Hand-over note, visit to a machine-tool dealer group

They want a fenced machine-tending cell with a gantry loader for their showrooms and trade fairs. Lathe buyers should see parts go from pallet to machine to size check with no hand on them. Nothing is cut: the lathe is a full-size shell that we supply, but the part must really be clamped in it. Volume is 20 cells a year.

**Work**
- Steel blanks 50 mm in diameter and 60 mm long, 0.92 kg, standing upright. At least 20 to a Euro pallet (EN 13698-1), changed by stacker truck.
- Later, parts of up to 4 kg and 100 mm long, with other holding parts.
- The chuck's axis is horizontal and 1,000 mm above the floor, as on their lathes. The shell is at least 1.5 m wide.
- The loader travels at 1.8 m/s or more along, and 1.2 m/s or more up and down.
- Staff take out a sample part without stopping the cell.

**Place**
- Floor 7.5 x 3.5 m with everything closed; 5.5 m clear height.
- Indoors, 10 to 35 °C. Visitors look in from the front and the sides.
- 400 V three-phase with neutral, 8 kW at most; air at 6 bar.
- The cells move between venues in a lorry with 2.5 m inside height. Large units travel standing. Whole cell 4 t at most, and working again two days after unloading.

**Safety**
- Safety functions to PL d, access doors locked to ISO 14119. Anyone shut in must be able to get out.

**Money**
- They will pay about €250,000, so we have to build a cell for about €180,000, everything included.

Processes and suppliers are open.

---

## What has to move, and how hard

A 4 kg part weighs 39 N. With two in the head, the vertical axis moves about 65 kg: arm 23, rails and rack 18, head and fittings 16, parts 8. That is 640 N. Everything that travels along the beam acts like about 170 kg, rotors included; this is an estimate to be checked by weighing. I plan on 4 m/s² along and 3 m/s² up.

## From an upright blank to a horizontal chuck

| Question | Choice | What loses, and why |
|---|---|---|
| Emptying the pallet | Six-axis arm, reach 1,730 mm; the farthest pocket is 1,620 mm from its axis | A third gantry axis moves the whole bridge 880 mm to cover five rows |
| Where that arm stands | Behind the pallet | Beside it, the guard needs another 940 mm bay: 7.53 m long with the cabinet at the right end, and still 6.9 m once that has moved |
| Way into the machine | Roof hatch, 500 x 450 mm | Through the front, the loader blocks the view |
| Vertical axis | One rigid arm, 4.47 m high when raised | A telescope saves height that the hall has, and adds a second set of guides |
| Linear drive | Helical rack on both axes | A 40 mm ball screw 3.2 m long whips near 500 rpm; 1.8 m/s at 40 mm lead needs 2,700. If a belt breaks on the vertical axis, the arm drops, because the brake is on the motor |
| Changing parts | Two grippers on one swivel | With one gripper the machine waits for a trip to a nest and back |
| Chuck | Stationary, clamped by air | A spindle drive breaks the 8 kW limit and costs money that no visitor needs spent |

The swivel's axis lies at 45° and the grippers stand at right angles, so half a turn swaps "down" for "toward the chuck". One actuator both changes parts and tips them.

A second, smaller arm (reach 1,100 mm) carries parts from the right nest to the gauge.

## A beam that must not twist

The arm hangs 260 mm in front of the beam's middle, so twist matters as much as sag. The beam is a closed tube of 250 x 150 x 8 mm in S355. With 1,700 N at mid-span, 2,810 mm between columns, it sags 1,700 × 2,810³ / (48 × 210,000 × 5.2·10⁷) = 0.07 mm. The torque is at most 1,700 × 0.26 = 440 N m, which moves the lowered head about 0.14 mm. An open section with the same walls is some 370 times softer in twist.

The columns are 250 mm square with 6 mm walls. At the peak push of 2,970 N, half on each, they would sway 0.8 mm as plain cantilevers; knee braces reduce that. They are spliced at 1,970 mm. A one-piece column of 2,850 mm can't stand in the lorry. The splice also lets beam, braces and column tops lift off as one, with rails and racks undisturbed.

## Drives against their loads

Both axes share one motor type (4.8 N m, 4,500 rpm, with brake) and one pinion of 21.2 mm pitch radius. That keeps cost and spares down.

| Axis | Needs | Has |
|---|---|---|
| Along, 5:1 | 170 × 4 = 680 N | 4.8 × 5 × 0.9 / 0.0212 = 1,020 N; 2.0 m/s |
| Vertical, 7:1 | 65 × 12.8 = 830 N, before rotor inertia | 1,425 N; 1.43 m/s |
| Vertical, brake | 640 N | 9 × 7 / 0.0212 = 2,970 N |
| Swivel, one part held | 39 × 0.164 × 0.5 = 3.2 N m | 13 N m |
| Flange, large and small arm | about 6.5 kg each | 25 and 10 kg |

The arm's weight, 165 mm in front of the rail seats, puts 640 × 165 / 190 = 560 N on each of the beam's two rails, whose blocks are rated 26.5 kN each.

Each gripper closes with 1,000 N from air and 350 N from a spring. At a friction of 0.1 that holds 135 N. A 4 kg part at 3 m/s², plus the sprung star that seats parts in the chuck, asks 51 + 18 = 69 N.

## Lining up without a cross axis

The gantry works in one upright plane, so the stations come to it. The headstock and three nests slide 10 mm each way in slots, and are clamped once centred from the gripper. The pedestals and handover stands have jack screws.

The pallet drops between six cones with 2 mm of play a side. Its timber and the carrier add their own error, while the open fingers clear a blank by only 4 mm. A camera on the large arm therefore finds the pockets.

## A guard to look through

Panes are 6 mm polycarbonate: mesh or sheet spoils the view, and glass weighs twice as much. Their M5 screws pass 7 mm holes. At 15 K from the fitting temperature, a screw 910 mm from the middle shifts 0.7 mm, and 1 mm is free.

Only 330 mm remains behind the machine, so the right bay has its own rear door. Both doors have an escape knob inside, and the machine has a pull release. Samples leave in a drawer that brings its nest 170 mm outside the guard, while the drive's safe limit keeps the gantry away.

## Made twenty times a year

Twenty cells don't pay for press tools. The exception is the vertical arm: about 500 kg of one profile a year justifies an extrusion die. A 110 x 110 x 6 mm steel tube would weigh 39 kg, not 23, and still need pads.

| Pieces | Material | Process, and what it asks |
|---|---|---|
| Columns, braces, large arm's plinth | S355 | Sawn, laser-cut, welded; shims fill the splice's gap |
| Beam | S355 | Welded, stress-relieved, straightened; then pads milled, ground to one plane and drilled |
| Carriage plate, 30 mm | 6061-T6 | Milled flat on both faces, since each carries guide blocks |
| Vertical arm | 6063-T6 | Extruded; rail and rack seats milled in one set-up |
| Head adapter, hub, tool adapters | 6061-T6 | Milled or turned; dowelled joints |
| Fingers | 42CrMo4, tempered | Milled; centred on sleeves |
| Guard and machine frames, other stands | S235 | Sawn, welded, coated |
| Panes | Polycarbonate | Routed flat |
| Machine skin, covers, drawer | DC01, mostly 2 mm | Laser-cut, bent; rivet nuts where too thin to tap |
| Chain trough, mounting plate | DX51D | Laser-cut, bent |
| Nests, glides, hatch guides | Acetal | Turned or milled |

Arms, guides, racks, gearboxes, motors, grippers, swivel, chuck, gauge, locks and cabinet equipment are bought.

## Lines that don't swing

Power and air reach the carriage through a chain behind the beam, and the arm through a second one. Hoses run down inside the arm to a rotary feed-through in the swivel, so none bends when it turns. The small arm has a rotary union at its flange; the large one has a loop of conduit.

## Putting it up

1. Set the chuck on its pedestal and lower the machine's shell over it, then set the columns, beam, rails and racks.
2. Fit the carriage, then lower the vertical arm in from above. Its eye bolt reaches 4.89 m, which leaves 0.6 m for the hook.
3. Fit the drives and set their backlash with the push screws, then add chains and head.
4. Place stations and arms. Bolt the guard together, and only then drill the floor for its loose posts.
5. Add drawer, operator column and cabinet; line up; test the stops.

For service, the gearboxes come off with their slotted plates, and an automatic lubricator oils the racks. The vertical gearbox takes the arm's only brake with it, so the arm must first be let down onto its buffer, clear of the stations.

## Check against the brief

| Target | Verdict |
|---|---|
| 20 blanks on a pallet | Met: 25 |
| Truck access | To be tested with their truck: the pallet passes the door's hinges with 27 mm to spare, and the stand's feet leave 580 mm between them |
| 4 kg, 100 mm parts | Drives met by calculation, and grip as long as there is air; other fingers, jaws, nests and pallet carrier still to be designed, and a gauge chosen, since this one takes only 50 mm |
| Chuck at 1,000 mm; shell 1.5 m | Met: 1,000 mm; 1.66 m |
| Part really clamped | Met for the blank: the jaws touch it after 29 − 25 = 4 mm of their 6 mm stroke |
| 1.8 and 1.2 m/s | Met: 2.0 and 1.43 m/s |
| Sample while running | Met in layout; safe limit to be validated |
| 7.5 x 3.5 m, 5.5 m high | Height met: 4.47 m. The floor is 6.59 x 3.12 m as modelled, but stays open until the cabinet's new place is drawn |
| View | Met at the front and on the left; missed on the right, where the cabinet, 2 m high, hides the wall. The model still has it there; before release it must move behind the machine, outside the guard. Only 1,755 mm are free there between the guard's corner post and the rear door's post, so its 1.8 m must stand further back, clear of that door's swing; the floor size and the cables have to be worked out |
| 10 to 35 °C | To be tested: the cabinet's exchanger removes 45 W/K, or 450 W at 10 K; the heat of the devices inside has yet to be added up against that |
| 8 kW | To be measured: drives 3.0, arms 4.0, 24 V supply 0.5 and cooler 0.15 make 7.65 kW before losses, not all at once |
| Air at 6 bar | Not shown: forces are rated at 6 bar, so the pressure left behind filter and hoses has to be worked out |
| 2.5 m lorry | Met: machine 2.24 m, lower columns 2.16 m; long posts lie flat |
| 4 t | About 3 t estimated; to be weighed |
| Two days to set up | To be tested |
| PL d, ISO 14119, escape | Devices chosen for it; to be validated. Two points are open: a pallet in place leaves only 240 mm to the front posts on the way to the left door, so a wider way out must be drawn; and the raised arm hangs on one brake, so it needs a second one or a monitored brake test |
| €180,000 | Not costed: purchase prices and shop hours must be totalled before release. Served by the air chuck, shared motor and tool-free sheet and weldments |

Weak spots, still open:
- Both arms can reach past the guard; only their controllers' safe zones hold them in. Those zones must be set with the stopping distances included, and validated.
- At full speed the buffer that ends the down stroke uses an estimated 34 of 38 mm before metal meets metal; to be tested, and a longer buffer fitted if it does.
- Chuck and nests need centring again after every move; the two-day trial must include it.

Open point, before 4 kg parts run:
- If a gripper loses its air, the spring's 35 N holds a blank but not a 4 kg part, which then depends on the check valve. With its air kept in, the gripper still holds 135 N against the 69 N asked; a test must show for how long, and nobody may work under a held part.

design.py (build123d, millimetres) builds the pieces and their assembly, and ends with product, the parts list, where each made piece names the folder of its shop programs. Its other words: bodies: what moves as one, the first standing still; joins: how the copies of a body hold; joints: a tree, each at 0 in the pose drawn; stops: copies that meet at the end of a range; loops: pins that close a linkage; couples: gears, screws, belts and cables; springs: their two ends; cables: drawn only; order: each copy with the way it comes from, and how far; show: about six seconds of the product at work; stands: false if it is held, hung or bolted down; mounted: what a wall, door or bench holds; yearly: how many are made in a year; spec: the ratings, loads, sizes and flows of such a product; drives: what moves each axis; tools: tool points with their payload. Part 1 of 8:

FILE: design.py
"""Fenced machine-tending cell: a two-axis gantry loader with a swivelling double gripper, two six-axis arms, stations, guard and cabinet."""
import math
from collections import namedtuple
from contextlib import contextmanager

from build123d import *


# ---------------------------------------------------------------- ways, screws, materials
UP, DOWN, RIGHT, LEFT, BACK, FRONT = Vector(0, 0, 1), Vector(0, 0, -1), Vector(1, 0, 0), Vector(-1, 0, 0), Vector(0, 1, 0), Vector(0, -1, 0)
HERE, CUT, SIDES = Location(), Mode.SUBTRACT, (-1, 1)
PITCH = {4: 0.7, 5: 0.8, 6: 1, 8: 1.25, 10: 1.5, 12: 1.75, 16: 2, 20: 2.5, 22: 1.5}
CLEARANCE = {4: 4.5, 5: 5.5, 6: 6.6, 8: 9, 10: 11, 12: 13.5, 16: 17.5, 20: 22}  # ISO 273, medium
COUNTERBORE = {4: 7.5, 5: 9.5, 6: 11, 8: 14, 10: 17.5}
CAP_HEAD = {4: (7, 3), 5: (8.5, 4), 6: (10, 5), 8: (13, 6), 10: (16, 8), 12: (18, 10), 16: (24, 14)}  # ISO 4762: head, key
BUTTON_HEAD = {4: (7.6, 2.2, 2.5), 5: (9.5, 2.75, 3), 6: (10.5, 3.3, 4)}  # ISO 7380: head, height, key
NUT = {10: (16, 8.4), 16: (24, 10), 20: (30, 18)}  # across flats, height
HEX_HEAD = {10: (16, 6.4), 16: (24, 10)}  # ISO 4017: across flats, height
WASHER = {6: (6.4, 12, 1.6), 8: (8.4, 16, 1.6), 12: (13, 24, 2.5)}  # ISO 7089: bore, diameter, thickness
RIVET_NUT = {5: (7.1, 5.6, 3, 10), 6: (9.1, 7.2, 5, 11.5)}  # as set: hole, bore and length of the neck, whole length
SHEET = 2  # all covers and panels
Bolts = namedtuple("Bolts", "kind d length way points")  # a row of screws: the points lie under the heads, and way points to the driver
Strut = namedtuple("Strut", "at width depth wall length start end")  # a tube along Z, whose ends are tilted about X
S235, S355, DC01, DX51, ALU = "mild steel S235", "structural steel S355", "steel DC01", "galvanised steel DX51D", "aluminium 6061-T6"
WHITE, LIGHT, DARK, BLUE = "#e4e1e8 paint", "#cfd0d6 paint", "#3a3b3e paint", "#1a1c96 paint"
ZINC, BRIGHT, ANODISED, BLACK, TINTED = "zinc steel", "ground steel", "aluminium", "black plastic", "smoked clear"


def frame(at, x, z):
    """The place of a piece whose own X and Z point along x and z."""
    return Location(Plane(tuple(at), x_dir=x, z_dir=z))


def spot(at, point):
    return (at * Pos(*point)).position


def heading(at, way):
    return spot(at, way) - at.position


def moved(bolts, at):
    """The same row of screws, seen from the piece or module that holds it at that place."""
    return bolts._replace(way=heading(at, bolts.way), points=[spot(at, p) for p in bolts.points])


def spaced(count, pitch):
    return [(k - (count - 1) / 2) * pitch for k in range(count)]


def corners(a, b, z=0):
    return [(i * a / 2, j * b / 2, z) for i in SIDES for j in SIDES]


def circle(count, d, z=0, start=0):
    return [(d / 2 * math.cos(math.radians(start + 360 * k / count)), d / 2 * math.sin(math.radians(start + 360 * k / count)), z) for k in range(count)]


def about(size, middle=0):
    return middle - size / 2, middle + size / 2


def dowels(d, length, way, points):
    """A row of pins, half in each piece: the points lie on the joint face, and way points to the piece that is put on."""
    return Bolts("Dowel pin", d, length, way, points)


# ---------------------------------------------------------------- guides, racks, drives
PLANE_Y = 950  # the upright plane in which the gantry works
RAIL_W, RAIL_H, RAIL_WAIST, RAIL_PITCH, RAIL_SINK = 23, 22, 16.6, 60, 9  # profile rail, size 25
GUIDE_H, BLOCK_W, BLOCK_L, BLOCK_STEEL, BLOCK_GAP, BLOCK_HOLES = 40, 48, 84, 58, 5.5, 35  # its block
MODULE, PINION_TEETH, RACK_TEETH, RACK_L, RACK_W, RACK_HOLE_PITCH = 2, 20, 150, 1000, 24, 125  # helical rack
TOOTH_PITCH = RACK_L / RACK_TEETH
HELIX = math.acos(math.pi * MODULE / TOOTH_PITCH)
PRESSURE = math.atan(math.tan(math.radians(20)) / math.cos(HELIX))
PINION_R, BACKLASH = PINION_TEETH * TOOTH_PITCH / 2 / math.pi, 0.2
PINION_L, PINION_FACE, PINION_FLANGE, PINION_FLANGE_T, TIP_GAP = 48, 25, 80, 10, 2
PINION_BOLTS = Bolts("Cap screw", 6, 20, UP, circle(4, 63, PINION_FLANGE_T))  # ISO 9409-1-63-4-M6
FELT_L, FELT_FACE, FELT_APART, FELT_BORE = 38, 22, 100, 12
GEARBOX_FLANGE, GEARBOX_FLANGE_T, GEARBOX_PILOT, GEARBOX_NOSE, GEARBOX_D, GEARBOX_L = 130, 10, 100, 32, 95, 95
BEVEL_BOX, BEVEL_Z, BEVEL_NECK, X_RATIO, Z_RATIO = 80, -85, 140, 5, 7
GEARBOX_BOLTS = Bolts("Cap screw", 8, 20, DOWN, corners(112, 112, -GEARBOX_FLANGE_T))
MOTOR_FLANGE, MOTOR_FLANGE_T, MOTOR_PILOT, MOTOR_SHAFT, MOTOR_SHAFT_L, MOTOR_BODY, MOTOR_L, MOTOR_BORE = 100, 12, 80, 19, 40, 96, 220, 70
MOTOR_PLUGS = [(-22, MOTOR_BODY / 2, -190), (22, MOTOR_BODY / 2, -190)]  # power, encoder
MOTOR_PLUG_L = 30
MOTOR_BOLTS = Bolts("Cap screw", 6, 25, DOWN, circle(4, 100, -MOTOR_FLANGE_T, 45))
HUB_CLAMP = 46
CLAMP_BOLT = Bolts("Cap screw", 5, 16, BACK, [(15, 5, 15)])
X_MOTOR_AT, Z_MOTOR_AT = frame((0, BEVEL_NECK, BEVEL_Z), BACK.cross(RIGHT), FRONT), Pos(0, 0, -GEARBOX_L) * Rot(0, 0, 180)  # on their gearboxes
ADJUSTER_L, ADJUSTER_W, ADJUSTER_T, ADJUSTER_SLOT, PILOT_ROOM = 180, 130, 12, 6, 104  # the rack lies toward +Y
ADJUSTER_BOLTS = Bolts("Cap screw", 8, 30, DOWN, corners(156, 70, -WASHER[8][2]))
PUSHER_L, PUSHER_W, PUSHER_H, PUSHER_Y = 56, 14, 14, -ADJUSTER_W / 2 - 11
PUSHER_BOLTS = Bolts("Cap screw", 6, 25, DOWN, [(s * 19, PUSHER_Y, ADJUSTER_T - PUSHER_H) for s in SIDES])
PUSH_SCREW = Bolts("Set screw", 6, 25, FRONT, [(0, -ADJUSTER_W / 2 - 25, ADJUSTER_T - PUSHER_H / 2)])
BUFFER_D, BUFFER_L, BUFFER_STUD, TOP_BUFFER_D, X_BUFFER_D, X_BUFFER_STUD = 50, 60, 16, 63, 80, 20

# ---------------------------------------------------------------- beam; its datum is the middle of the rails' seat
ARM, PLATE_T, PAD_T, PAD_STOCK = 110, 30, 20, 5  # vertical arm's section, carriage plate, rail pads and what is cut off them after welding
BEAM_X, BEAM_Z, BEAM_L, BEAM_H, BEAM_D, BEAM_WALL = 2965, 2695, 4100, 250, 150, 8
PLATE_Y = PLANE_Y + ARM / 2 + GUIDE_H
BEAM_AT, BEAM_BACK = Pos(BEAM_X, PLATE_Y + PLATE_T + GUIDE_H, BEAM_Z), PAD_T + BEAM_D
X_RAIL_L, X_RAIL_HOLES, X_RAIL_Z, X_RACK_Z, X_RACKS = 3836, 64, 95, 44, 4
UPPER_PAD, LOWER_PAD, PAD_L, CAP_T, SEAT_T = (38, 108), (-110, -80), BEAM_L / 2 - 10, 5, 20
X_RAIL_AT = [frame((0, 0, s * X_RAIL_Z), RIGHT, FRONT) for s in SIDES]
X_RACK_AT = [frame((x, 0, X_RACK_Z), LEFT, FRONT) for x in spaced(X_RACKS, RACK_L)]
X_RAIL_BOLTS = Bolts("Cap screw", 6, 25, UP, [(x, 0, RAIL_H - RAIL_SINK) for x in spaced(X_RAIL_HOLES, RAIL_PITCH)])
X_RACK_BOLTS = Bolts("Cap screw", 6, 30, UP, [(x, -14, RACK_W - 7) for x in spaced(RACK_L // RACK_HOLE_PITCH, RACK_HOLE_PITCH)])
X_RACK_PINS = dowels(6, 20, UP, [(s * (RACK_L / 2 - 30), -14, 0) for s in SIDES])  # reamed together with the rack, once it is aligned
STOP_W, STOP_H, STOP_T, STOP_GRIP, STOP_X = 100, 220, 95, 52, 1982
STOP_BUFFER = (-GUIDE_H - PLATE_T / 2, -30)  # the buffer's y and z: in line with the carriage plate
STOP_BOLTS = Bolts("Cap screw", 8, 65, FRONT, [(x, -STOP_GRIP, z) for x, z, _ in corners(64, 2 * X_RAIL_Z)])
TROUGH_L, TROUGH_W, TROUGH_H, TROUGH_X, TROUGH_Y, TROUGH_ARMS = 1930, 140, 115, 2435, 1500, 840
TROUGH_ARM_W, TROUGH_ARM_H, TROUGH_ARM_L = 40, 50, 380
TROUGH_Z = BEAM_Z + BEAM_H / 2 + TROUGH_ARM_H
TROUGH_AT = [Pos(TROUGH_X + s * TROUGH_L / 2, TROUGH_Y, TROUGH_Z) for s in SIDES]
TROUGH_BOLTS = Bolts("Button screw", 6, 16, UP, [(0, s * 54, SHEET) for s in SIDES])
TROUGH_HOLES, TROUGH_HOLE_D = [(x, -TROUGH_W / 2, TROUGH_H / 2) for x in spaced(5, 400)], 9  # for cable clips, in both walls

# ---------------------------------------------------------------- columns; their datum is on the floor
COLUMN_XS, COLUMN, COLUMN_WALL, COLUMN_TOP, SPLICE_Z = (1700, 4510), 250, 6, 2850, 1970
COLUMN_Y = BEAM_AT.position.Y + BEAM_BACK + 2 * SEAT_T + COLUMN / 2
FOOT, FOOT_T, GUSSET_W, GUSSET_H, GUSSET_T = 500, 30, 110, 330, 10
FOOT_ANCHORS = Bolts("Anchor", 20, FOOT_T, UP, corners(400, 400, FOOT_T))
JACK_SCREWS = Bolts("Hexagon screw", 16, 45, UP, corners(280, 440, 45))
SPLICE_W, SPLICE_T, EAR_W, EAR_H, EAR_T, EAR_CHAMFER, EAR_BOLT_IN = 410, 20, 145, 215, 10, 50, 32
HORN_W, HORN_H, HORN_LEAD_IN, SHIM_T, SHIM_H = 60, 180, 45, 2, 165  # the horns stand a shim's thickness inside the ears
HORN_AT = Pos(0, SHIM_T + SPLICE_T / 2, 0)
EAR_BOLTS = Bolts("Cap screw", 12, 30, FRONT, [(0, -EAR_T, z) for z in (30, 85, 140)])  # from the foot of their row, on the ear's inner face
SEAT_W, SEAT_H, BEAM_LEDGE = 400, 200, (220, 38, 20)
SEAT_BOLTS = Bolts("Cap screw", 12, 35, BACK, [(x, SEAT_T, z) for x, z, _ in corners(330, 130)])  # from the joint face
BRACE_W, BRACE_D, BRACE_WALL, BRACE_PINS, BRACE_END, BRACE_ANGLE, BRACE_FOOT = 80, 60, 4, 640, 45, 42, (215, 2245)
LUG_W, LUG_H = 130, 90
SLEEVE_D, SLEEVE_WALL = 20, 3  # keeps a bolt from crushing the brace
BRACE_BOLTS = [Bolts("Cap screw", 12, 75, FRONT, [(0, 0, 0)]), Bolts("Cap screw", 12, 75, BACK, [(0, BRACE_D, BRACE_PINS)])]
COLUMN_STUD_AT = frame((COLUMN_XS[1] + 30, COLUMN_Y + COLUMN / 2, 1800), RIGHT, BACK)
AIR_UNIT_AT = (COLUMN / 2, -60, 480)
AIR_UNIT_BOLTS = Bolts("Cap screw", 6, 12, RIGHT, [(5, 0, s * 130) for s in SIDES])
COLUMN_PAD, COLUMN_PAD_T = (44, 50), 5
COLUMN_PAD_AT = [frame((x, -COLUMN / 2, SPLICE_Z - 75), RIGHT, FRONT) for x in spaced(3, 88)]
COLUMN_PAD_BOLTS = Bolts("Button screw", 5, 12, UP, [(0, s * 14, COLUMN_PAD_T) for s in SIDES])

# ---------------------------------------------------------------- carriage; its datum is on the plate's front, behind the arm's middle
CARRIAGE_X, X_RANGE, Z_RANGE = 3455, (-1990, 1170), (-1380, 20)
CARRIAGE_AT = Pos(CARRIAGE_X, PLATE_Y, BEAM_Z)
PLATE_LEFT, PLATE_RIGHT, PLATE_BOTTOM, PLATE_LOW, PLATE_SHOULDER, PLATE_TOP, PLATE_STEPS = -350, 190, -140, 135, 228, 325, (-145, -60)
Z_RAIL_X, Z_RACK_X, X_PINION_X, Z_PINION_Z = 28, 84, -230, 235
X_BLOCK_AT = [frame((x, PLATE_T + GUIDE_H, s * X_RAIL_Z), RIGHT, FRONT) for x in (-305, 140) for s in SIDES]
Z_BLOCK_ZS = (-95, 220)  # the upper pair stays 38 under the arm's cap when the buffer touches
Z_BLOCK_AT = [frame((s * Z_RAIL_X, -GUIDE_H, z), UP, BACK) for z in Z_BLOCK_ZS for s in SIDES]
BLOCK_GRIP = 18
BLOCK_BOLTS = Bolts("Cap screw", 6, 25, UP, corners(BLOCK_HOLES, BLOCK_HOLES, GUIDE_H + BLOCK_GRIP))
X_DRIVE_AT = frame((X_PINION_X, -ADJUSTER_T, X_RACK_Z - PINION_R), LEFT, BACK)
Z_DRIVE_AT = frame((Z_RACK_X + PINION_R, PLATE_T + ADJUSTER_T, Z_PINION_Z), UP, FRONT)
FELT_AT = [frame(X_DRIVE_AT.position + Vector(FELT_APART, ADJUSTER_T + PLATE_T, 0), LEFT, BACK), frame(Z_DRIVE_AT.position - Vector(0, ADJUSTER_T + PLATE_T, FELT_APART), UP, FRONT)]
COVER_Y, COVER_X, COVER_PEAK, GUARD_Y, GUARD_X, TRIM_X = -150, (-300, -100), 190, -62, 108, 88
SIDE_COVER_BOLTS = Bolts("Button screw", 5, 12, LEFT, [(PLATE_LEFT - SHEET, PLATE_T / 2, z) for z in (-120, 45)])
COVER_BOLTS = [Bolts("Button screw", 5, 12, FRONT, [(x, COVER_Y - SHEET, z) for z in (-55, 50)]) for x in (-288, -125)]
GUARD_BOLTS = Bolts("Button screw", 5, 12, RIGHT, [(PLATE_RIGHT + SHEET, PLATE_T / 2, z) for z in (-120, 45, 295)])
TRIM_BOLTS = Bolts("Button screw", 5, 12, FRONT, [(GUARD_X + 12, GUARD_Y - SHEET, z) for z in (-100, 200)])
STRIKER_T = 12  # a pad as wide as the buffer on each end of the plate
STRIKER_AT = [frame((x + s * SHEET, PLATE_T / 2, STOP_BUFFER[1]), BACK, RIGHT * s) for x, s in zip((PLATE_LEFT, PLATE_RIGHT), SIDES)]
STRIKER_BOLTS = Bolts("Cap screw", 6, 20, UP, [(0, s * 22, 5) for s in SIDES])
OILER_AT = (-325, PLATE_T / 2, PLATE_LOW)
OILER_BOLTS = Bolts("Cap screw", 5, 16, UP, [(x, 0, 5) for x in (12, 60)])
BOX_X, BOX_Y, BOX_Z, BOX_LIP = (-260, 240), (165, 515), (360, 610), 30
BOX_ARM, BOX_ARM_WALL, BOX_ARM_SLOPE, BOX_ARM_X, BOX_ARM_Z = 60, 4, 35, -78, 181  # a strut of square tube
BOX_FOOT, BOX_FOOT_T, BOX_SEAT_X, BOX_SEAT_Y, BOX_SEAT_T = (128, 86), 12, (-200, 55), (180, 460), 6
BOX_ARM_AT = Pos(BOX_ARM_X, PLATE_T + BOX_FOOT_T, BOX_ARM_Z) * Rot(BOX_ARM_SLOPE - 90, 0, 0)
BOX_ARM_L = (BOX_Z[0] - BOX_SEAT_T - BOX_ARM_Z) / math.sin(math.radians(BOX_ARM_SLOPE))
BOX_STRUT = Strut(BOX_ARM_AT, BOX_ARM, BOX_ARM, BOX_ARM_WALL, BOX_ARM_L, -BOX_ARM_SLOPE, 90 - BOX_ARM_SLOPE)
BOX_ARM_BOLTS = Bolts("Cap screw", 8, 30, BACK, [(BOX_ARM_X + x, PLATE_T + BOX_FOOT_T, BOX_ARM_Z + z) for x, z, _ in corners(100, 56)])
BOX_BOLTS = Bolts("Cap screw", 5, 16, DOWN, [(x, y, BOX_Z[0] - BOX_SEAT_T) for x in (-180, 35) for y in (200, 440)])
LID_BOLTS = Bolts("Pane screw", 5, 12, FRONT, [(x, BOX_Y[0] - SHEET, z) for x in (BOX_X[0] + 16, BOX_X[1] - 16) for z in (430, 545)])
NODE_AT = (0, BOX_Y[1] - SHEET, 440)
NODE_BOLTS = Bolts("Button screw", 5, 16, FRONT, [(s * 110, -4, 0) for s in SIDES])
BOX_FLOOR_HOLES, BOX_SIDE_HOLES, GROMMET = [(218, y) for y in (290, 345)], [(y, 400) for y in (230, 280)], 25

# ---------------------------------------------------------------- vertical arm; its datum is the middle of its lower end
ARM_Z, ARM_L, ARM_WALL, ARM_BACK_WALL, ARM_BOSS, ARM_PORTS, LEDGE_X, LEDGE_T = 2400, 1980, 6, 12, 22, 88, 80, 12
ARM_AT = Pos(CARRIAGE_X, PLANE_Y, ARM_Z)
Z_RAIL_L, Z_RAIL_HOLES, Z_RACK_L = 1860, 31, 1600
Z_RAIL_AT = [frame((s * Z_RAIL_X, ARM / 2, ARM_L - 2 - Z_RAIL_L / 2), UP, BACK) for s in SIDES]
Z_RACK_AT = frame((Z_RACK_X, ARM / 2, ARM_L - 12 - Z_RACK_L / 2), UP, BACK)
Z_RAIL_BOLTS = X_RAIL_BOLTS._replace(points=[(x, 0, RAIL_H - RAIL_SINK) for x in spaced(Z_RAIL_HOLES, RAIL_PITCH)])
Z_RACK_BOLTS = X_RACK_BOLTS._replace(points=[(x, -14, RACK_W - 7) for x in spaced(13, RACK_HOLE_PITCH)])
Z_RACK_PINS = X_RACK_PINS._replace(points=[(s * (Z_RACK_L / 2 - 25), -14, 0) for s in SIDES])
SHOULDER_H, SHOULDER_FROM = 3, 100  # the milled seats leave a rib between the rails and one behind the rack
RAIL_SHOULDER, RACK_SHOULDER = about(2 * Z_RAIL_X - RAIL_W), (56, Z_RACK_X + MODULE - RACK_W)
ARM_CAP_T, TOP_BUFFER, TOP_BUFFER_SEAT, EYE_AT = 25, (-103, PLATE_Y + PLATE_T / 2 - PLANE_Y), 66, (-55, 75)
TOP_STRIKER_AT = Pos(TOP_BUFFER[0], PLATE_T / 2, PLATE_SHOULDER)  # on the carriage plate's shoulder
TOP_STRIKER_BOLTS = STRIKER_BOLTS._replace(points=[(s * 12, 0, 5) for s in SIDES])
ARM_CAP_BOLTS = Bolts("Cap screw", 8, 30, UP, corners(ARM_PORTS, ARM_PORTS, 11))  # class 10.9
LOW_STOP_W, LOW_STOP_D, LOW_STOP_H, LOW_STOP_Z, LOW_BUFFER_Y = 60, 80, 40, 30, 55
LOW_STOP_BOLTS = Bolts("Cap screw", 8, 80, BACK, [(s * 19, 68, LOW_STOP_H / 2) for s in SIDES])
VALVE_PLATE_Y, VALVE_PLATE_Z, VALVE_PLATE_X, VALVE_PLATE_T, VALVE_AT = 15, (1545, 1800), 182, 3, (122, 15, 1628)
VALVE_PLATE_BOLTS = Bolts("Button screw", 6, 10, RIGHT, [(ARM / 2 + VALVE_PLATE_T, -14, z) for z in (1562, 1712)])
VALVE_BOLTS = Bolts("Cap screw", 5, 16, FRONT, [(0, -5, s * 68) for s in SIDES])
HOOD_X, HOOD_Z, HOOD_SLANT, HOOD_BACK, LOUVRES, LOUVRE_PITCH = (36, 186), (1510, 2000), 60, 18, 17, 21
HOOD_BOLTS = Bolts("Button screw", 5, 12, FRONT, [(ARM_PORTS / 2, -ARM / 2 - SHEET, z) for z in (1545, 1740, 1925)])
ARM_COVER_BOLTS = HOOD_BOLTS._replace(points=[(-x, y, z) for x, y, z in HOOD_BOLTS.points])
HOSE_HOLES, HOSE_HOLE_D = [(ARM / 2, -12, z) for z in (315, 1490)], 24

# ---------------------------------------------------------------- energy chains; their datum is the middle of the bend
CHAIN_R, CHAIN_W, CHAIN_SIDE, CHAIN_PITCH, CHAIN_BAR, CHAIN_END_T = 150, 70, 7, 75, (26, 3), 5
X_CHAIN_H, X_CHAIN_BEND, X_CHAIN_END, Z_CHAIN_H, Z_CHAIN_X, Z_CHAIN_BEND, Z_CHAIN_DROP = 50, 1860, 2600, 30, 125, 1830, 95
X_CHAIN_AT = Pos(X_CHAIN_BEND, TROUGH_Y, TROUGH_Z + SHEET + X_CHAIN_H / 2 + CHAIN_R)
Z_CHAIN_AT = ARM_AT * frame((Z_CHAIN_X, CHAIN_R, Z_CHAIN_BEND), DOWN, BACK)
X_CHAIN_LEGS = (CARRIAGE_X + BOX_X[0] - X_CHAIN_BEND, X_CHAIN_END - X_CHAIN_BEND)
Z_CHAIN_LEGS = (ARM_Z + Z_CHAIN_BEND - BEAM_Z - BOX_Z[1], Z_CHAIN_DROP)
X_CHAIN_BOLTS, Z_CHAIN_BOLTS = (Bolts("Cap screw", 5, 16, LEFT, [(legs[0] - CHAIN_END_T, 0, CHAIN_R + s * (height / 2 + 12)) for s in SIDES]) for legs, height in ((X_CHAIN_LEGS, X_CHAIN_H), (Z_CHAIN_LEGS, Z_CHAIN_H)))
X_TAIL_AT = [X_CHAIN_AT * Pos(X_CHAIN_LEGS[1] - 20, 0, -CHAIN_R - X_CHAIN_H / 2) * Rot(0, 0, turn) for turn in (0, 180)]  # the brackets at the far ends
Z_TAIL_AT = [Z_CHAIN_AT * Pos(Z_CHAIN_LEGS[1] - 20, 0, Z_CHAIN_H / 2 - CHAIN_R) * Rot(180, 0, turn) for turn in (0, 180)]
TAIL_T = 3
TAIL_BOLTS = Bolts("Button screw", 5, 16, UP, [(s * 11, CHAIN_W / 2 + 12, TAIL_T) for s in SIDES])

# ---------------------------------------------------------------- head and grippers
ADAPTER_T, WEDGE_W, WEDGE_FACE, SWIVEL_X, SWIVEL_Z, SWIVEL_TILT = 15, 66, 110, -4, -56, 135
SWIVEL_AT = Pos(SWIVEL_X, 0, SWIVEL_Z) * Rot(0, SWIVEL_TILT, 0)  # its Z points down and to the right
ADAPTER_BOLTS = Bolts("Cap screw", 8, 30, DOWN, corners(ARM_PORTS, ARM_PORTS, -ADAPTER_T))
ADAPTER_PINS = dowels(6, 16, DOWN, [(s * Z_RAIL_X, (ARM - ARM_BACK_WALL) / 2, 0) for s in SIDES])
SWIVEL_L, SWIVEL_W, SWIVEL_H, SWIVEL_FOOT_T, SWIVEL_FLANGE, SWIVEL_TOP, SWIVEL_PINION_R, PISTON_D, PISTON_L = 150, 86, 52, 8, 64, 88, 15, 32, 90  # 14.5 N m at 6 bar, less friction
SWIVEL_BOLTS = Bolts("Cap screw", 6, 20, UP, corners(98, 44, SWIVEL_FOOT_T))
SWIVEL_PINS = dowels(5, 12, UP, [(s * 49, 0, 0) for s in SIDES])
DISTRIBUTOR_W, DISTRIBUTOR_TOP, LINE_D, PORT_XS = 68, 74, 4, spaced(3, 11)  # the rotary feed-through; each gripper has two hoses and a switch lead
SWIVEL_INLETS = [*[(x, -SWIVEL_L / 2, (SWIVEL_H + DISTRIBUTOR_TOP) / 2) for x in spaced(5, 12)], *[(x, -SWIVEL_L / 2, SWIVEL_H / 2) for x in spaced(2, 12)]]  # the grippers' and the switches', then its own
SWIVEL_OUTLETS = [(-x, -38, SWIVEL_TOP - 7) for x in PORT_XS]  # on the turning flange, and the same opposite
HUB, HUB_SEAT, HUB_NOSE, HUB_DOWELS, DOWEL_D = 84, 24, 16, 46, 6
HUB_AT = SWIVEL_AT * Pos(0, 0, SWIVEL_TOP + HUB_SEAT) * Rot(0, -SWIVEL_TILT, 0)  # where the grippers' axes cross
HUB_BOLT = Bolts("Cap screw", 10, 60, UP, [(0, 0, SWIVEL_TOP + 45)])
GRIPPER_AT = [Rot(0, SWIVEL_TILT, 0) * Rot(0, 0, turn) * Rot(0, -SWIVEL_TILT, 0) * frame((0, 0, -HUB / 2), RIGHT, DOWN) for turn in (0, 180)]
GRIPPER_D, GRIPPER_H, GRIPPER_BORE, JAW_STROKE, JAW_R, JAW_W, JAW_Z, JAW_PIN, FIN_T = 80, 60, 52, 8, (17, 53), 18, (40, 64), (21, 44), 9
GRIPPER_BOLTS = Bolts("Cap screw", 5, 60, UP, circle(3, 62, 51, 60))
GRIPPER_PINS = dowels(5, 12, UP, circle(3, 62)[1:])
GRIPPER_PORTS = [(x, GRIPPER_D / 2 + 3, 14) for x in PORT_XS]  # open, switch, close
GRIPPER_KG = 5  # 1350 N holds its 49 N and the pusher's 18 N by a friction of 0.1, with a margin of 2; the spring's 350 N alone keeps a blank
FINGER_H, FINGER_STEP, FINGER_GRIP, FINGER_R, JAW_SLEEVE_D, JAW_SLEEVE_H = 32, 8, 29, 55, 8, 2
FINGER_BOLTS = Bolts("Cap screw", 5, 20, UP, [(r, 0, JAW_Z[1] + 13) for r in (36, 47)])
JAW_SLEEVES = [(r, 0, JAW_Z[1]) for r, _, _ in FINGER_BOLTS.points]  # centre the finger on its jaw
STAR_STROKE, STAR_T, STAR_R, STAR_ARM, STAR_PIN_D, STAR_SPRING_D, STAR_SPRING_Z = 5, 3, 22, 6, 5, 6.3, (23, 46)  # the pusher stands proud of the fingers' step
STAR_Z, STAR_PINS = JAW_Z[1] + FINGER_STEP + STAR_STROKE - STAR_T, circle(3, 36, STAR_SPRING_Z[0], 60)
BLANK_D, BLANK_H = 50, 60

# ---------------------------------------------------------------- guard; a bay runs along +X from a post's middle, with the outside toward -Y
POST, POST_WALL, POST_FOOT_T, GUARD_H, TALL_POST, HIGH_POST = 60, 3, 10, 2190, 2710, 2880
GUARD_LEFT, GUARD_FRONT, BAY, NARROW_BAY, STATION_BAY, RIGHT_BAY = 245, POST / 2, 940, 430, 730, 775
PYLON_X, LOCK_POST_X, RIGHT_POST_X, TWIN_GAP = 140, 1250, 4270, 65
GUARD_RIGHT, OPERATOR_X = GUARD_LEFT + 6 * BAY, LOCK_POST_X + NARROW_BAY
SWITCH_POST_X = OPERATOR_X + STATION_BAY
DOOR_BAY = LOCK_POST_X - GUARD_LEFT
REAR_BAY, REAR_DOOR_AT = 2 * BAY - DOOR_BAY, Pos(GUARD_RIGHT + GUARD_LEFT, 2 * (GUARD_FRONT + BAY), 0) * Rot(0, 0, 180)  # a second door leads into the right bay
FOOT_GUSSET, FOOT_GUSSET_T, FOOT_GUSSET_X = (55, 75), 5, 20
POST_FOOT_W, POST_FOOT_L, FOOT_SHIFT = 84, 180, 23  # the left wall's feet stand further out, clear of the pallet stand
POST_ANCHORS = Bolts("Anchor", 10, POST_FOOT_T, UP, [(0, s * 68, POST_FOOT_T) for s in SIDES])
BAR, BAR_WALL, BAY_LOW, STILE, STILE_T, PANE_T, PANE_GAP = 40, 2.5, 130, 30, 5, 6, 3
BAY_MID, STILE_L, UPPER_MID, UPPER_L = (BAY_LOW + GUARD_H) / 2, GUARD_H - BAY_LOW - 2 * BAR, 2450, 500
STILE_BOLTS, UPPER_BOLTS = (Bolts("Button screw", 6, 16, RIGHT, [(STILE_T, 0, s * z) for s in SIDES]) for z in (750, 150))
PANE_WASHER_D, PANE_WASHER_T = 20, 1
PANE_X, PANE_ROWS, STATION_ROWS, UPPER_ROWS = 17, (-910, -330, 330, 910), (-460, -80, 80, 460), (-200, 200)  # from the post's face, and from the stile's middle
PANEL_ROWS, STRIP_ROWS, STRIP_MID, STRIP_L, STRIP_W = (170, 800, 1500, 2120), spaced(4, 826), 1410, 2600, 48
SPARE_HOLES, SPARE_HOLE_D = [(s * 14, -POST / 2, z) for s in SIDES for z in (2150, 2230, 2455, 2680)], 7  # in the fronts of the tall posts
PANEL_BOLTS = [Bolts("Button screw", 5, 12, FRONT, [(s * 15, -POST / 2 - SHEET, z) for z in PANEL_ROWS]) for s in SIDES]
STRIP_BOLTS = Bolts("Button screw", 5, 12, LEFT, [(-POST / 2 - SHEET, 12, z) for z in STRIP_ROWS])
PANEL_LOW, PYLON_W, PYLON_D, SWITCH_PANEL_W, FILLER_D, FILLER_LAP = 85, 222, 260, 145, 600, 42
RETURN_BOLTS = STILE_BOLTS._replace(way=BACK, points=[(0, POST / 2 + SHEET, BAY_MID + z) for _, _, z in STILE_BOLTS.points])
GUARD_STUD_AT = frame((GUARD_RIGHT - POST / 2, GUARD_FRONT + BAY, 2050), UP, LEFT)
DUCT_W, DUCT_H, FRONT_DUCT, FRONT_DUCT_X = 100, 60, (60, 35), (GUARD_LEFT + 50, SWITCH_POST_X - POST / 2)
DUCT_BOLT = Bolts("Button screw", 6, 16, UP, [(0, 0, 1.5)])
DOOR_X, DOOR_Z, DOOR_STILE_X, HINGE_AXIS, HINGE_ZS, HINGE_D, HINGE_L = (285, 1212), (95, 2180), 985, (280, -9), (180, 1020, 2110), 16, 100
DOOR_PANE_BOLTS = Bolts("Pane screw", 5, 16, BACK, [(x, BAR + PANE_T, sum(DOOR_Z) / 2 + z) for x in (DOOR_X[0] + BAR / 2, DOOR_STILE_X) for z in PANE_ROWS])
DOOR_SHEET_BOLTS = Bolts("Button screw", 5, 12, FRONT, [(x, -SHEET, sum(DOOR_Z) / 2 + z) for x in (DOOR_STILE_X, DOOR_X[1] - BAR / 2) for z in (-880, -640, -400, 80, 480, 880)])
HANDLE_L, PULL_L, HANDLE_D, HANDLE_OUT = 400, 290, 22, 50
DOOR_HANDLE_AT, LOCK_AT, LOCK_SIZE = frame((1095, -SHEET, 975), UP, FRONT), frame((1190, -SHEET, 975), RIGHT, FRONT), (108, 415, 45)
LOCK_BOLTS = Bolts("Cap screw", 5, 45, UP, [(-38, s * 185, 35) for s in SIDES])
BOLT_D, BOLT_AT, BOLT_THROW, KEEPER_GAP, KEEPER, KEEPER_HOLE, KEEPER_DEPTH = 14, (LOCK_SIZE[0] / 2, -110, 20), 22, 4, (30, 60, 40), 20, 21
BOLT_TAIL, ESCAPE_X, ESCAPE_STEM, ESCAPE_L, ESCAPE_D = 16, -24, 10, 66, 50  # the knob on the bolt's tail, inside the guard
LOCK_TAG_AT, LOCK_TAG = frame((KEEPER[0] / 2, KEEPER[1] / 2, KEEPER[2] / 2), UP, BACK), (38, 28, 16)  # on the keeper, facing the lock's reader
LOCK_TAG_BOLTS = Bolts("Cap screw", 5, 20, UP, [(s * 9, 0, 10) for s in SIDES])
HEADER_Y, HEADER_T, HEADER_H, STRIKE, STRIKE_ZS, BUMPER_D = BAR + 8, 8, 60, (45, 50), (700, 1400), 20  # a header ties a door's posts, and two bumpers stop it
LOCK_LEAD = (-36, 120, 0)
LOCK_BUTTONS = [(5, y, LOCK_SIZE[2]) for y in (115, 65, 22)]
SWITCH_BOX_AT, SWITCH_BOX = frame((SWITCH_POST_X - 85, -SHEET, 1512), RIGHT, FRONT), (110, 265, 45)
SWITCH_BOX_BOLTS = Bolts("Cap screw", 5, 45, UP, [(36, s * 112, 35) for s in SIDES])
SWITCH_BUTTONS = [(-26, y, SWITCH_BOX[2]) for y in (96, 52, 14, -24, -62, -100)]
SWITCH_LEAD, LEAD_HOLE = (*SWITCH_BUTTONS[0][:2], 0), 14
BUTTON_HOLE, BUTTON_WALL, BUTTON_BARREL, BUTTON_NUT, BUTTON_ROOM = 22.3, 3, 13, (29, 5), (20, 24)  # IEC 60947-5-1, size 22
CONTACTS, CONTACTS_DEPTH = (20, 30), 36  # behind the face that carries the button

# ---------------------------------------------------------------- operator column; its datum is on the floor under its post's front
OPERATOR_AT, OPERATOR_W, OPERATOR_D, OPERATOR_Z, CONSOLE_Z, CONSOLE_D = Pos(OPERATOR_X, 0, 0), 296, 100, (100, 2195), (770, 1190), 25
OPERATOR_BOLTS = [Bolts("Button screw", 5, 12, RIGHT * s, [(s * OPERATOR_W / 2, -35, z) for z in (300, 1150, 2000)]) for s in SIDES]
TOUCH_AT, TOUCH, SCREEN, SCREEN_AT = frame((-18, -OPERATOR_D, 1490), RIGHT, FRONT), (215, 320, 40), (150, 240), (-18, 26)
TOUCH_LAMP_AT, TOUCH_LAMP_THREAD, TOUCH_LAMP_STUD = frame((-20, TOUCH[1] / 2, TOUCH[2] / 2), RIGHT, BACK), 12, 10
OPERATOR_INLET = (-90, -60)  # for its cable
SCREEN_ROOM = 1.5  # round the glass, for its adhesive bed
TOUCH_BOLTS = Bolts("Cap screw", 5, 35, UP, [(x, y, 25) for x, y in ((88, 138), (88, -138), (-88, -138))])
KEYPAD_AT, KEYPAD = frame((-14, -OPERATOR_D - CONSOLE_D, 1055), RIGHT, FRONT), (185, 88, 14)
KEYPAD_BOLTS = Bolts("Cap screw", 5, 16, UP, [(-75, 28, 6), (31, -36, 6)])
KEYPAD_BUTTONS = [(62, 0, KEYPAD[2]), (0, 0, KEYPAD[2])]
BEACON_AT, BEACON_D, BEACON_STEM, BEACON_TIER = Pos(18, -52, OPERATOR_Z[1] + SHEET), 56, 95, 54
BEACON_BOLTS = Bolts("Cap screw", 5, 16, UP, [(s * 27, 0, 6) for s in SIDES])
SIDE_LAMP_AT, SIDE_LAMP_D, SIDE_LAMP_OUT, SIDE_LAMP_Z = Pos(OPERATOR_W / 2, -78, 1610), 36, 42, (38, 60, 155)  # its socket's underside and top, and its own top
SIDE_LAMP_BOLTS, SIDE_LAMP_LEAD = Bolts("Button screw", 5, 16, RIGHT, [(6, 0, z) for z in (8, 26)]), (0, 0, 48)
TOUCH_LED = (85, 120, TOUCH[2])

# ---------------------------------------------------------------- sample drawer; its datum is on the floor under the middle of its front
DRAWER_AT, DRAWER_PANEL_Z, DRAWER_MOUTH, DRAWER_FRONT = Pos(2085, 0, 0), (765, 1180), (290, 810, 980), (334, 800, 1000)
TRAY_W, TRAY_Y, TRAY_Z, SLIDE_W, SLIDE_H, SLIDE_Y, SLIDE_TRAVEL = 230, (4, 1200), (826, 880), 24, 40, (50, 1250), 560  # the nest comes 170 out of the guard
SLIDE_Z, CHEEK_T, CHEEK_H, LEG_YS, TIE_ZS, DRAWER_LEG_H = 858, 6, 80, (135, 1000), (200, 766), 878
CHEEK_X = TRAY_W / 2 + SLIDE_W
SLIDE_AT = [Pos(0, sum(SLIDE_Y) / 2, SLIDE_Z) * Rot(0, turn, 0) * Pos(TRAY_W / 2, 0, 0) for turn in (0, 180)]
SLIDE_BOLTS = [Bolts("Button screw", 5, 12, RIGHT, [(SLIDE_W + CHEEK_T, y, 0) for y in spaced(4, 290)]), Bolts("Button screw", 5, 8, LEFT, [(-SHEET, y, 0) for y in spaced(4, 290)])]
DRAWER_FRONT_T, LIGHT_BAR = 3, (315, 32, 18)
LIGHT_BAR_AT, PULL_AT = (frame((0, TRAY_Y[0] - DRAWER_FRONT_T, z), RIGHT, FRONT) for z in (945, 840))
LIGHT_BAR_BOLTS = Bolts("Cap screw", 5, 20, UP, [(s * 130, 0, 10) for s in SIDES])
TUNNEL_Y, TUNNEL_TOP, DRAWER_BACK_Y, DRAWER_LEAD = (14, 870), 982, 2 * SLIDE_TRAVEL + 14, (-80, 845)  # the tunnel keeps a hand 850 from the gantry
TUNNEL_BOLTS = [Bolts("Button screw", 5, 8, RIGHT, [(SLIDE_W + CHEEK_T + SHEET, y, z) for y in (-400, 100)]) for z in (31, -31)]
SHELF_W, SHELF_T, SHELF_Y = 50, 12, (LEG_YS[1] - BAR / 2, 1290)
DRAWER_SWITCH_AT = Pos(0, TRAY_Y[1] + 50, TIE_ZS[1] + BAR / 2 + SHELF_T) * Rot(0, 0, 90)
NEST_D, NEST_H, NEST_DEPTH, NEST_MOUTH, NEST_SINK = 80, 50, 25, 51.2, 14
NEST_OUTSIDE = [(NEST_D / 2 - 2, NEST_H), (NEST_D / 2, NEST_H - 2), (NEST_D / 2, 0)]
NEST_SEAT = [(NEST_MOUTH / 2 + 3, NEST_H), (NEST_MOUTH / 2, NEST_H - 3), (NEST_MOUTH / 2, NEST_H - NEST_DEPTH), (NEST_SINK / 2, NEST_H - NEST_DEPTH)]
NEST_BOLT = Bolts("Cap screw", 5, 20, UP, [(0, 0, 15)])
NEST_PLATE, NEST_PLATE_T, LINE_UP = (124, 80), 6, 10  # the nests and the chuck slide so far each way, into the gantry's plane
NEST_AT = Pos(0, 0, NEST_PLATE_T)
NEST_PLATE_BOLTS = Bolts("Cap screw", 6, 20, UP, [(s * 50, 0, NEST_PLATE_T + WASHER[6][2]) for s in SIDES])

# ---------------------------------------------------------------- machine enclosure; its datum is on the floor under its left front corner
MACHINE_AT, MACHINE_W, MACHINE_D, MACHINE_LOW, MACHINE_H, CREASE_Z, LEAN = Pos(2490, 275, 0), 1660, 1275, 55, 1880, 1285, 150
MACHINE_OPENING, BASE, BASE_WALL, ROOF_BEAM_YS, ROOF_BEAM_WALL = (780, 1520), 60, 4, (184, 1120), 5
FLANK_BOLTS = [Bolts("Button screw", 5, 12, way, [(x, 347, z) for z in (300, 1000, 1600)]) for x, way in ((-SHEET, LEFT), (MACHINE_W + SHEET, RIGHT))]  # for the guard's panels
MACHINE_STUD_AT, WELD_NUT_H, LOCK_NUT_H = frame((1400, MACHINE_D + SHEET, 300), RIGHT, BACK), 8, 5
MACHINE_FEET = [(x, y) for x in (110, MACHINE_W - 110) for y in (SHEET + BASE / 2, MACHINE_D - BASE / 2)]
SLIDER_X, SLIDER_OUT, SLIDER_LOW, SLIDER_TRAVEL, SLIDER_BACK = (750, 1540), 38, 35, 730, 207
DOOR_RAIL, DOOR_GUIDE_H, DOOR_BLOCK, DOOR_BLOCK_XS = 15, 28, (60, 34), (890, 1420)  # profile rail, size 15
SLIDER_TOP, SLOPE = MACHINE_H + DOOR_GUIDE_H + SHEET, LEAN / (MACHINE_H - SHEET - CREASE_Z)


def creased(width, depth, wall, face, low, top):
    """Two mitred tubes behind a sheet whose outside stands at that y, and leans back above the crease."""
    lean, y = math.degrees(math.atan(SLOPE)), SHEET + depth / 2
    z = CREASE_Z - y * math.tan(math.radians(lean / 2))
    return (Strut(Pos(0, face + y, low), width, depth, wall, z - low, 0, -lean / 2),
            Strut(Pos(0, face + y, z) * Rot(-lean, 0, 0), width, depth, wall, (top - z) / math.cos(math.radians(lean)), lean / 2, lean))


UPRIGHT_W, UPRIGHT_D, UPRIGHT_WALL, BASE_TOP = 40, 60, 2, MACHINE_LOW + BASE  # the frame behind the sheets
FRONT_POST, LEANING_POST = creased(UPRIGHT_W, UPRIGHT_D, UPRIGHT_WALL, 0, BASE_TOP, MACHINE_H - SHEET - BAR)
FRONT_POST_XS = (SHEET + UPRIGHT_W / 2, MACHINE_OPENING[0] - UPRIGHT_W / 2, MACHINE_OPENING[1] + UPRIGHT_W / 2)  # the left corner, and both edges of the opening
REAR_POST_AT = [Pos(x, MACHINE_D - UPRIGHT_D / 2, BASE_TOP) for x in (FRONT_POST_XS[0], MACHINE_W / 2, MACHINE_W - FRONT_POST_XS[0])]
SIDE_POST_AT = [Pos(x, 640, BASE_TOP) * Rot(0, 0, -90 * s) for x, s in zip((SHEET + UPRIGHT_D / 2, MACHINE_W - SHEET - UPRIGHT_D / 2), SIDES)]
RIB, RIB_WALL, HEAD_RIB_H, HEAD_RIB_WALL, CROSS_RIB_ZS = 30, 3, 20, 2, (85, 690)  # the door's frame
DOOR_RIB, LEANING_RIB = creased(RIB, RIB, RIB_WALL, -SLIDER_OUT, SLIDER_LOW, SLIDER_TOP - 2 * SHEET)
RIB_XS, HEAD_RIB_Y = (SLIDER_X[0] + 4 + RIB / 2, SLIDER_X[1] - 4 - RIB / 2), 137
CROSS_RIB_X = (RIB_XS[0] + RIB / 2, RIB_XS[1] - RIB / 2)
GRIP_AT, GRIP_L, GRIP_ANGLE, GRIP_T = Pos(1380, SHEET - SLIDER_OUT, 950), 200, 30, 4  # inside the door
STOP_BOX_AT, STOP_BOX = frame((0, -UPRIGHT_D / 2, 1085), RIGHT, FRONT), (68, 100, 45)  # on the middle rear post
STOP_BOX_BOLTS = Bolts("Cap screw", 5, 45, UP, [(0, s * 40, 35) for s in SIDES])
STOP_BOX_BUTTONS, STOP_BOX_LEAD = [(0, 0, STOP_BOX[2])], (-STOP_BOX[0] / 2, 0, 20)
DOOR_RAIL_X = (DOOR_BLOCK_XS[0] - DOOR_BLOCK[0] / 2 - SLIDER_TRAVEL, DOOR_BLOCK_XS[1] + DOOR_BLOCK[0] / 2)
DOOR_RAIL_AT = Pos(sum(DOOR_RAIL_X) / 2, ROOF_BEAM_YS[0], MACHINE_H)
DOOR_RAIL_BOLTS = Bolts("Cap screw", 4, 16, UP, [(x, 0, 9.5) for x in spaced(11, 120)])
DOOR_BLOCK_BOLTS = Bolts("Button screw", 4, 8, UP, corners(26, 26, DOOR_GUIDE_H + SHEET))
DOOR_STOP_AT = [Pos(x + s * 15, ROOF_BEAM_YS[0], MACHINE_H) for x, s in zip(DOOR_RAIL_X, SIDES)]
DOOR_STOP_BOLT = Bolts("Cap screw", 6, 30, UP, [(0, 0, 16)])
DOOR_SWITCH_AT, DOOR_SWITCH = Pos(1590, ROOF_BEAM_YS[0], MACHINE_H), (80, 40, 55)
DOOR_SWITCH_BOLTS = Bolts("Cap screw", 5, 30, UP, [(x, 0, 22) for x in (4, 26)])
LATCH_X, LATCH_D, LATCH_Z, LATCH_THROW, TONGUE_W, TONGUE_Z = -24, 8, (22, 48), 16, 20, (34, 40)  # the switch's bolt, and the tongue that it locks
RELEASE_D, RELEASE_L, RELEASE_BALL, RELEASE_STUD, RELEASE_HOLE = 6, 380, 40, 8, 9  # hangs from that bolt into the machine
RELEASE_AT = Pos(LATCH_X, 0, LATCH_Z[0])
TAG_AT = Pos(-80, -9, SLIDER_TOP - MACHINE_H)  # from its switch

DOOR_TAG_AT, DOOR_TAG, DOOR_KEEPER_XS, DOOR_KEEPER_T, DOOR_KEEPER_LAP = DOOR_SWITCH_AT * TAG_AT, (60, 58, 16), (785, 1520), 10, 27
TRACK_X, TRACK_Y, TRACK_H, GLIDE, GLIDE_PLAY = (20, 1545), (10, 18), 22, (40, 16), 0.3  # the door's foot runs on a track under the base rail
GLIDE_AT = [Pos(x, SHEET - SLIDER_OUT, SLIDER_LOW + 9) for x in (830, 1440)]
GLIDE_BOLTS = Bolts("Button screw", 5, 16, FRONT, [(s * 11, -SHEET, 0) for s in SIDES])
BLIND_BOLTS = Bolts("Button screw", 5, 12, FRONT, [(SLIDER_X[0] + x, -SLIDER_OUT, z) for x in (45, 75) for z in (830, 1250)])  # close the holes for a handle on the left
DOOR_TAG_BOLTS = Bolts("Cap screw", 5, 20, UP, [(s * 17, -16, 10) for s in SIDES])
WINDOW_X, WINDOW_UP, WINDOW_LAP = (845, 1468), (62, 570), 18  # up the slope from the crease
SLOPE_PLANE = Plane((0, -SLIDER_OUT, CREASE_Z), RIGHT, Vector(0, -1, SLOPE))
SLIDER_HANDLE_AT = frame((1465, -SLIDER_OUT, 1050), UP, FRONT)
COLLAR_X, COLLAR_Y, COLLAR_TOP = (25, 1660), 218, 2240
COLLAR_BOLTS = Bolts("Button screw", 5, 12, UP, [(sum(COLLAR_X) / 2 + x, COLLAR_Y + 30, MACHINE_H + SHEET) for x in spaced(4, 510)])
WING_LAP, WING_BACK, WING_Z = 30, 365, (MACHINE_H + 5, GUARD_H)  # joins the collar to the guard's filler panel
WING_BOLTS = FLANK_BOLTS[0]._replace(points=[(*FLANK_BOLTS[0].points[0][:2], z) for z in (1930, 2150)])
HATCH_X, HATCH_Y, HATCH_LAP, HATCH_T, HATCH_Z, HATCH_TRAVEL = (840, 1340), (450, 900), 30, 3, MACHINE_H + 4, 530
HATCH_END, GUIDE_L, GUIDE_W, GUIDE_T, ROD_Y, ROD_Z, CYLINDER_X = HATCH_X[1] + HATCH_LAP, 1100, 30, 15, 1005, MACHINE_H + 37, (190, 810)
HATCH_GUIDE_AT = [Pos(HATCH_END + 10 - GUIDE_L / 2, y + s * (HATCH_LAP + 20), MACHINE_H) * Rot(0, 0, 90 + 90 * s) for y, s in zip(HATCH_Y, SIDES)]
HATCH_GUIDE_BOLTS = Bolts("Button screw", 5, 25, UP, [(x, 9, GUIDE_T) for x in spaced(4, 340)])
CYLINDER_BORE, CYLINDER_D, CYLINDER_END, CYLINDER_FOOT, ROD_D = 40, 45, 50, 88, 16
CYLINDER_BOLTS = Bolts("Button screw", 5, 16, UP, [(x, ROD_Y + s * (CYLINDER_FOOT / 2 - 8), MACHINE_H + 5) for x in (CYLINDER_X[0] + 12, CYLINDER_X[1] - 12) for s in SIDES])
HATCH_ANGLE, HATCH_ANGLE_T = 30, 4
ROD_BOLT = Bolts("Cap screw", 6, 16, RIGHT, [(HATCH_END + HATCH_ANGLE_T, ROD_Y, ROD_Z)])
CHUCK_AT, CHUCK_Z, CHUCK_D, CHUCK_FACE, SPINDLE_H = Pos(3930, PLANE_Y, 0), 1000, 200, 180, 120
CHUCK_L, CHUCK_BORE, CHUCK_STROKE, CHUCK_JAW_R, CHUCK_JAW_W, CHUCK_JAW_Z, CHUCK_PIN, CHUCK_FIN = 80, 120, 6, (29, 95), 30, (-36, 34), (50, -30), 12
CHUCK_FACE_AT = CHUCK_AT * frame((-CHUCK_FACE, 0, CHUCK_Z), DOWN, LEFT)

# ---------------------------------------------------------------- pedestals and stations
PEDESTAL, PEDESTAL_WALL, PEDESTAL_FOOT, PEDESTAL_TOP, PEDESTAL_T = 160, 6, 400, 260, 20
PEDESTAL_ANCHORS = Bolts("Anchor", 16, PEDESTAL_T, UP, corners(330, 330, PEDESTAL_T))
PEDESTAL_JACKS = Bolts("Hexagon screw", 16, 35, UP, corners(200, 340, 35))  # level it before the anchors are tightened
PEDESTAL_BOLTS = Bolts("Cap screw", 12, 35, UP, corners(200, 200, 20))
HEADSTOCK_BOLTS = PEDESTAL_BOLTS._replace(length=40, points=[(x, y, z + WASHER[12][2]) for x, y, z in PEDESTAL_BOLTS.points])
PLINTH_TOP, PLINTH_T, PLINTH_FOOT_TURN = 420, 25, 45  # the foot is turned, so that a hammer drill stands over each anchor beside the top
PLINTH_BOLTS = Bolts("Cap screw", 16, 50, UP, corners(335, 335, 30))
HANDOVER_XS, HANDOVER_Z, HANDOVER_TOP, HANDOVER_T, HANDOVER_POST, HANDOVER_POST_T, HANDOVER_POST_Y = (1560, 4510), 745, (330, 420), 15, 100, 4, -250
BARRIER_AT = [Pos(0, 0, HANDOVER_T) * Rot(0, 0, turn) * Pos(HANDOVER_TOP[0] / 2 - 18, 0, 0) for turn in (0, 180)]
BARRIER_BEAM = NEST_PLATE_T + NEST_H + 12  # crosses the blank above its nest
BARRIER_BOLTS = Bolts("Cap screw", 5, 12, UP, [(0, s * 24, 4) for s in SIDES])
GAUGE_AT, GAUGE_POST, GAUGE_Z, GAUGE_PLATE, GAUGE_T, GAUGE_SEAT = Pos(5185, 400, 0), 50, 730, (260, 150), 10, 105
GAUGE_BOLTS = Bolts("Cap screw", 6, 16, UP, [(x + 40, y, 8) for x, y, _ in corners(190, 100)])
GAUGE_SLIDE_X, GAUGE_LAMP_AT, GAUGE_LAMP_D = (172, 184), Pos(120, 0, 150), 36
PALLET_AT, PALLET, STAND_H, STAND_TUBE, STAND_LEGS, STAND_LOW = Pos(715, 900, 0), (800, 1200, 144), 450, 50, (750, 1150), 210  # EN 13698-1
CONE_OUT, CONE_D, CONE_H, TAB_T = 24, 44, 140, 10  # from the pallet's edge
CONE_OUTSIDE = [(8, CONE_H), (CONE_D / 2, 45), (CONE_D / 2, 0)]
CONE_BOLT = Bolts("Cap screw", 8, 25, DOWN, [(0, 0, -TAB_T)])
CARRIER_T, BLANK_PITCH, CARRIER_SCREWS, COACH_L = 6, (160, 220), corners(740, 1120), 40
POCKETS = [(x, y, 0) for y in spaced(5, BLANK_PITCH[1]) for x in spaced(5, BLANK_PITCH[0])]
BLANKS = (0, 1, 2, 5, 6, 10, 11, 14)  # the pockets that are filled

# ---------------------------------------------------------------- six-axis arms: heights of axes 1 and 2, offsets, lengths, and the pose
Arm = namedtuple("Arm", "at base shoulder ahead upper rise nose fore wrist pose limits speeds torques payload pad union")  # pad: its place along the forearm, and its height; union: the height of a rotary union on the flange
WHITE_ARM = Arm(Pos(5130, 1330, 485), 200, 400, 25, 560, 25, 150, 515, 80, (-128, -17, 38, 0, 69, 0),
                ((-298, 42), (-100, 130), (-205, 65), (-185, 185), (-120, 120), (-350, 350)), (300, 250, 320, 400, 400, 600), (150, 300, 150, 40, 40, 9), 10, (180, 0, 50), 44)
BLUE_ARM = Arm(Pos(830, 2020, 250), 230, 505, 150, 760, 200, 200, 795, 92, (-109, 0, 5, 0, 85, 0),
               ((-270, 90), (-105, 155), (-160, 86), (-200, 200), (-150, 150), (-455, 455)), (210, 210, 265, 420, 420, 885), (900, 1300, 600, 67, 67, 32), 25, (300, 0, 64), 0)
WHITE_WALL, BLUE_WALL, FLANGE_OUT, ADAPTER_H = 5, 9, 8, 18
WHITE_DRIVES = {"large": (120, 85), "medium": (84, 72), "wrist": (70, 45), "small": (52, 44)}  # reducer's diameter, length with the motor
BLUE_DRIVES = {"base": (240, 190), "shoulder": (220, 420), "elbow": (170, 340), "medium": (120, 200), "wrist": (85, 50), "small": (76, 50)}
WHITE_SIZES, BLUE_SIZES = ("large", "large", "medium", "medium", "wrist", "small"), ("base", "shoulder", "elbow", "medium", "wrist", "small")
WHITE_INLET, BLUE_INLET = (-152, 0, 80), (-264, 0, 95)  # the connector on each base
WHITE_AIR_INLET, BLUE_AIR_INLET, CONNECTOR_D, CONNECTOR_L = (WHITE_INLET[0], -35, 105), (BLUE_INLET[0], 60, 120), 40, 12
BLUE_OUTLET = (-30, 118)  # where the harness leaves the turret
# The harness's corners in each link, from the base to the wrist
WHITE_HARNESS = ([WHITE_INLET, (0, 0, 80)], [(0, 0, 24), (0, 73, 24), (8, 82, 105), (25, 100, 200)], [(0, -42, 0), (0, -30, 150), (0, 0, 270), (0, 50, 335), (0, 71, 372), (0, 80, 420), (0, 88, 560)],
                 [(0, -35, 0), (48, -33, 20), (52, 0, 25)], [(215, 0, 0), (262, 43, 0), (330, 52, 0), (365, 54, 0)], [(0, -21, 0), (22, -19, 0), (36, -9, 0)])
BLUE_HARNESS = ([BLUE_INLET, (-135, 0, 95), (-110, 0, 24), (0, 0, 24)], [(0, 0, 32), (*BLUE_OUTLET, 32), (*BLUE_OUTLET, 120), (50, 380, 215), (150, 390, 275)], [(0, -157, 0), (-14, -157, 250), (-14, -157, 500), (0, -157, 760)],
                [(0, 305, 0), (-190, 230, 120), (-210, 0, 200)], [(390, 0, 0), (470, 63, 0), (550, 70, 0), (595, 75, 0)], [(0, -24, 0), (28, -26, 0), (42, -12, 0)])
WHITE_CHEEKS, BLUE_CHEEKS = (63, 56, 30), (-94, -94, 45)  # where the joint faces of axes 2, 3 and 5 lie across the arm
WHITE_TOOL_BOLTS = Bolts("Cap screw", 5, 16, UP, circle(4, 31.5, 9, 45))  # ISO 9409-1-31.5-4-M5
BLUE_TOOL_BOLTS = Bolts("Cap screw", 6, 16, UP, circle(4, 40, 8, 45))  # ISO 9409-1-40-4-M6
Flange = namedtuple("Flange", "bolts pin recess pilot")
WHITE_FLANGE, BLUE_FLANGE = Flange(WHITE_TOOL_BOLTS, dowels(5, 12, UP, circle(1, 31.5)), 20, 40), Flange(BLUE_TOOL_BOLTS, dowels(6, 12, UP, circle(1, 40)), 25, 50)
SPIGOT_H, CAMERA_LUG, CAMERA_AT, CAMERA = 3, 70, Pos(-82, 0, ADAPTER_H), (45, 45, 55)
CAMERA_BOLTS = Bolts("Cap screw", 5, 25, DOWN, [(0, s * 14, -ADAPTER_H) for s in SIDES])
VALVE_BOX, VALVE_BOX_GLAND, PAD_HOLE, CONDUIT_D = (80, 48, 40), (54, 0, 20), 18, 14
VALVE_BOX_BOLTS = Bolts("Cap screw", 5, 45, UP, [(s * 30, 0, 35) for s in SIDES])
UNION_COLLAR, UNION_NECK, UNION_RING, UNION_RING_Z, UNION_INLET = 56, 50, 84, (4, 30), (74, 0, 17)  # on the white arm's flange
UNION_PORTS = [(x, y, (UNION_RING_Z[1] + WHITE_ARM.union) / 2) for x, y, _ in GRIPPER_PORTS]
PRONG_X, PRONG_W, PRONG_LOW = (WHITE_CHEEKS[2], WHITE_CHEEKS[2] + 6), 16, -24  # hold the union's ring to the flats of the wrist
PRONG_SCREWS = [Bolts("Set screw", 6, 8, RIGHT * s, [(s * (PRONG_X[1] + 1), 0, PRONG_LOW + 7)]) for s in SIDES]  # only snug: they take up the fork's play, against 1 N m of seal drag
SOCKET_W, SOCKET_Y, SOCKET_Z, SOCKET_INLET = 64, (GRIPPER_D / 2, 68), (-6, ADAPTER_H), (0, 56, -6)  # on the blue arm's adapter
SOCKET_PORTS, SOCKET_CAMERA_PORT = [(x, SOCKET_Y[1], 3) for x in PORT_XS], (-SOCKET_W / 2, 54, 3)
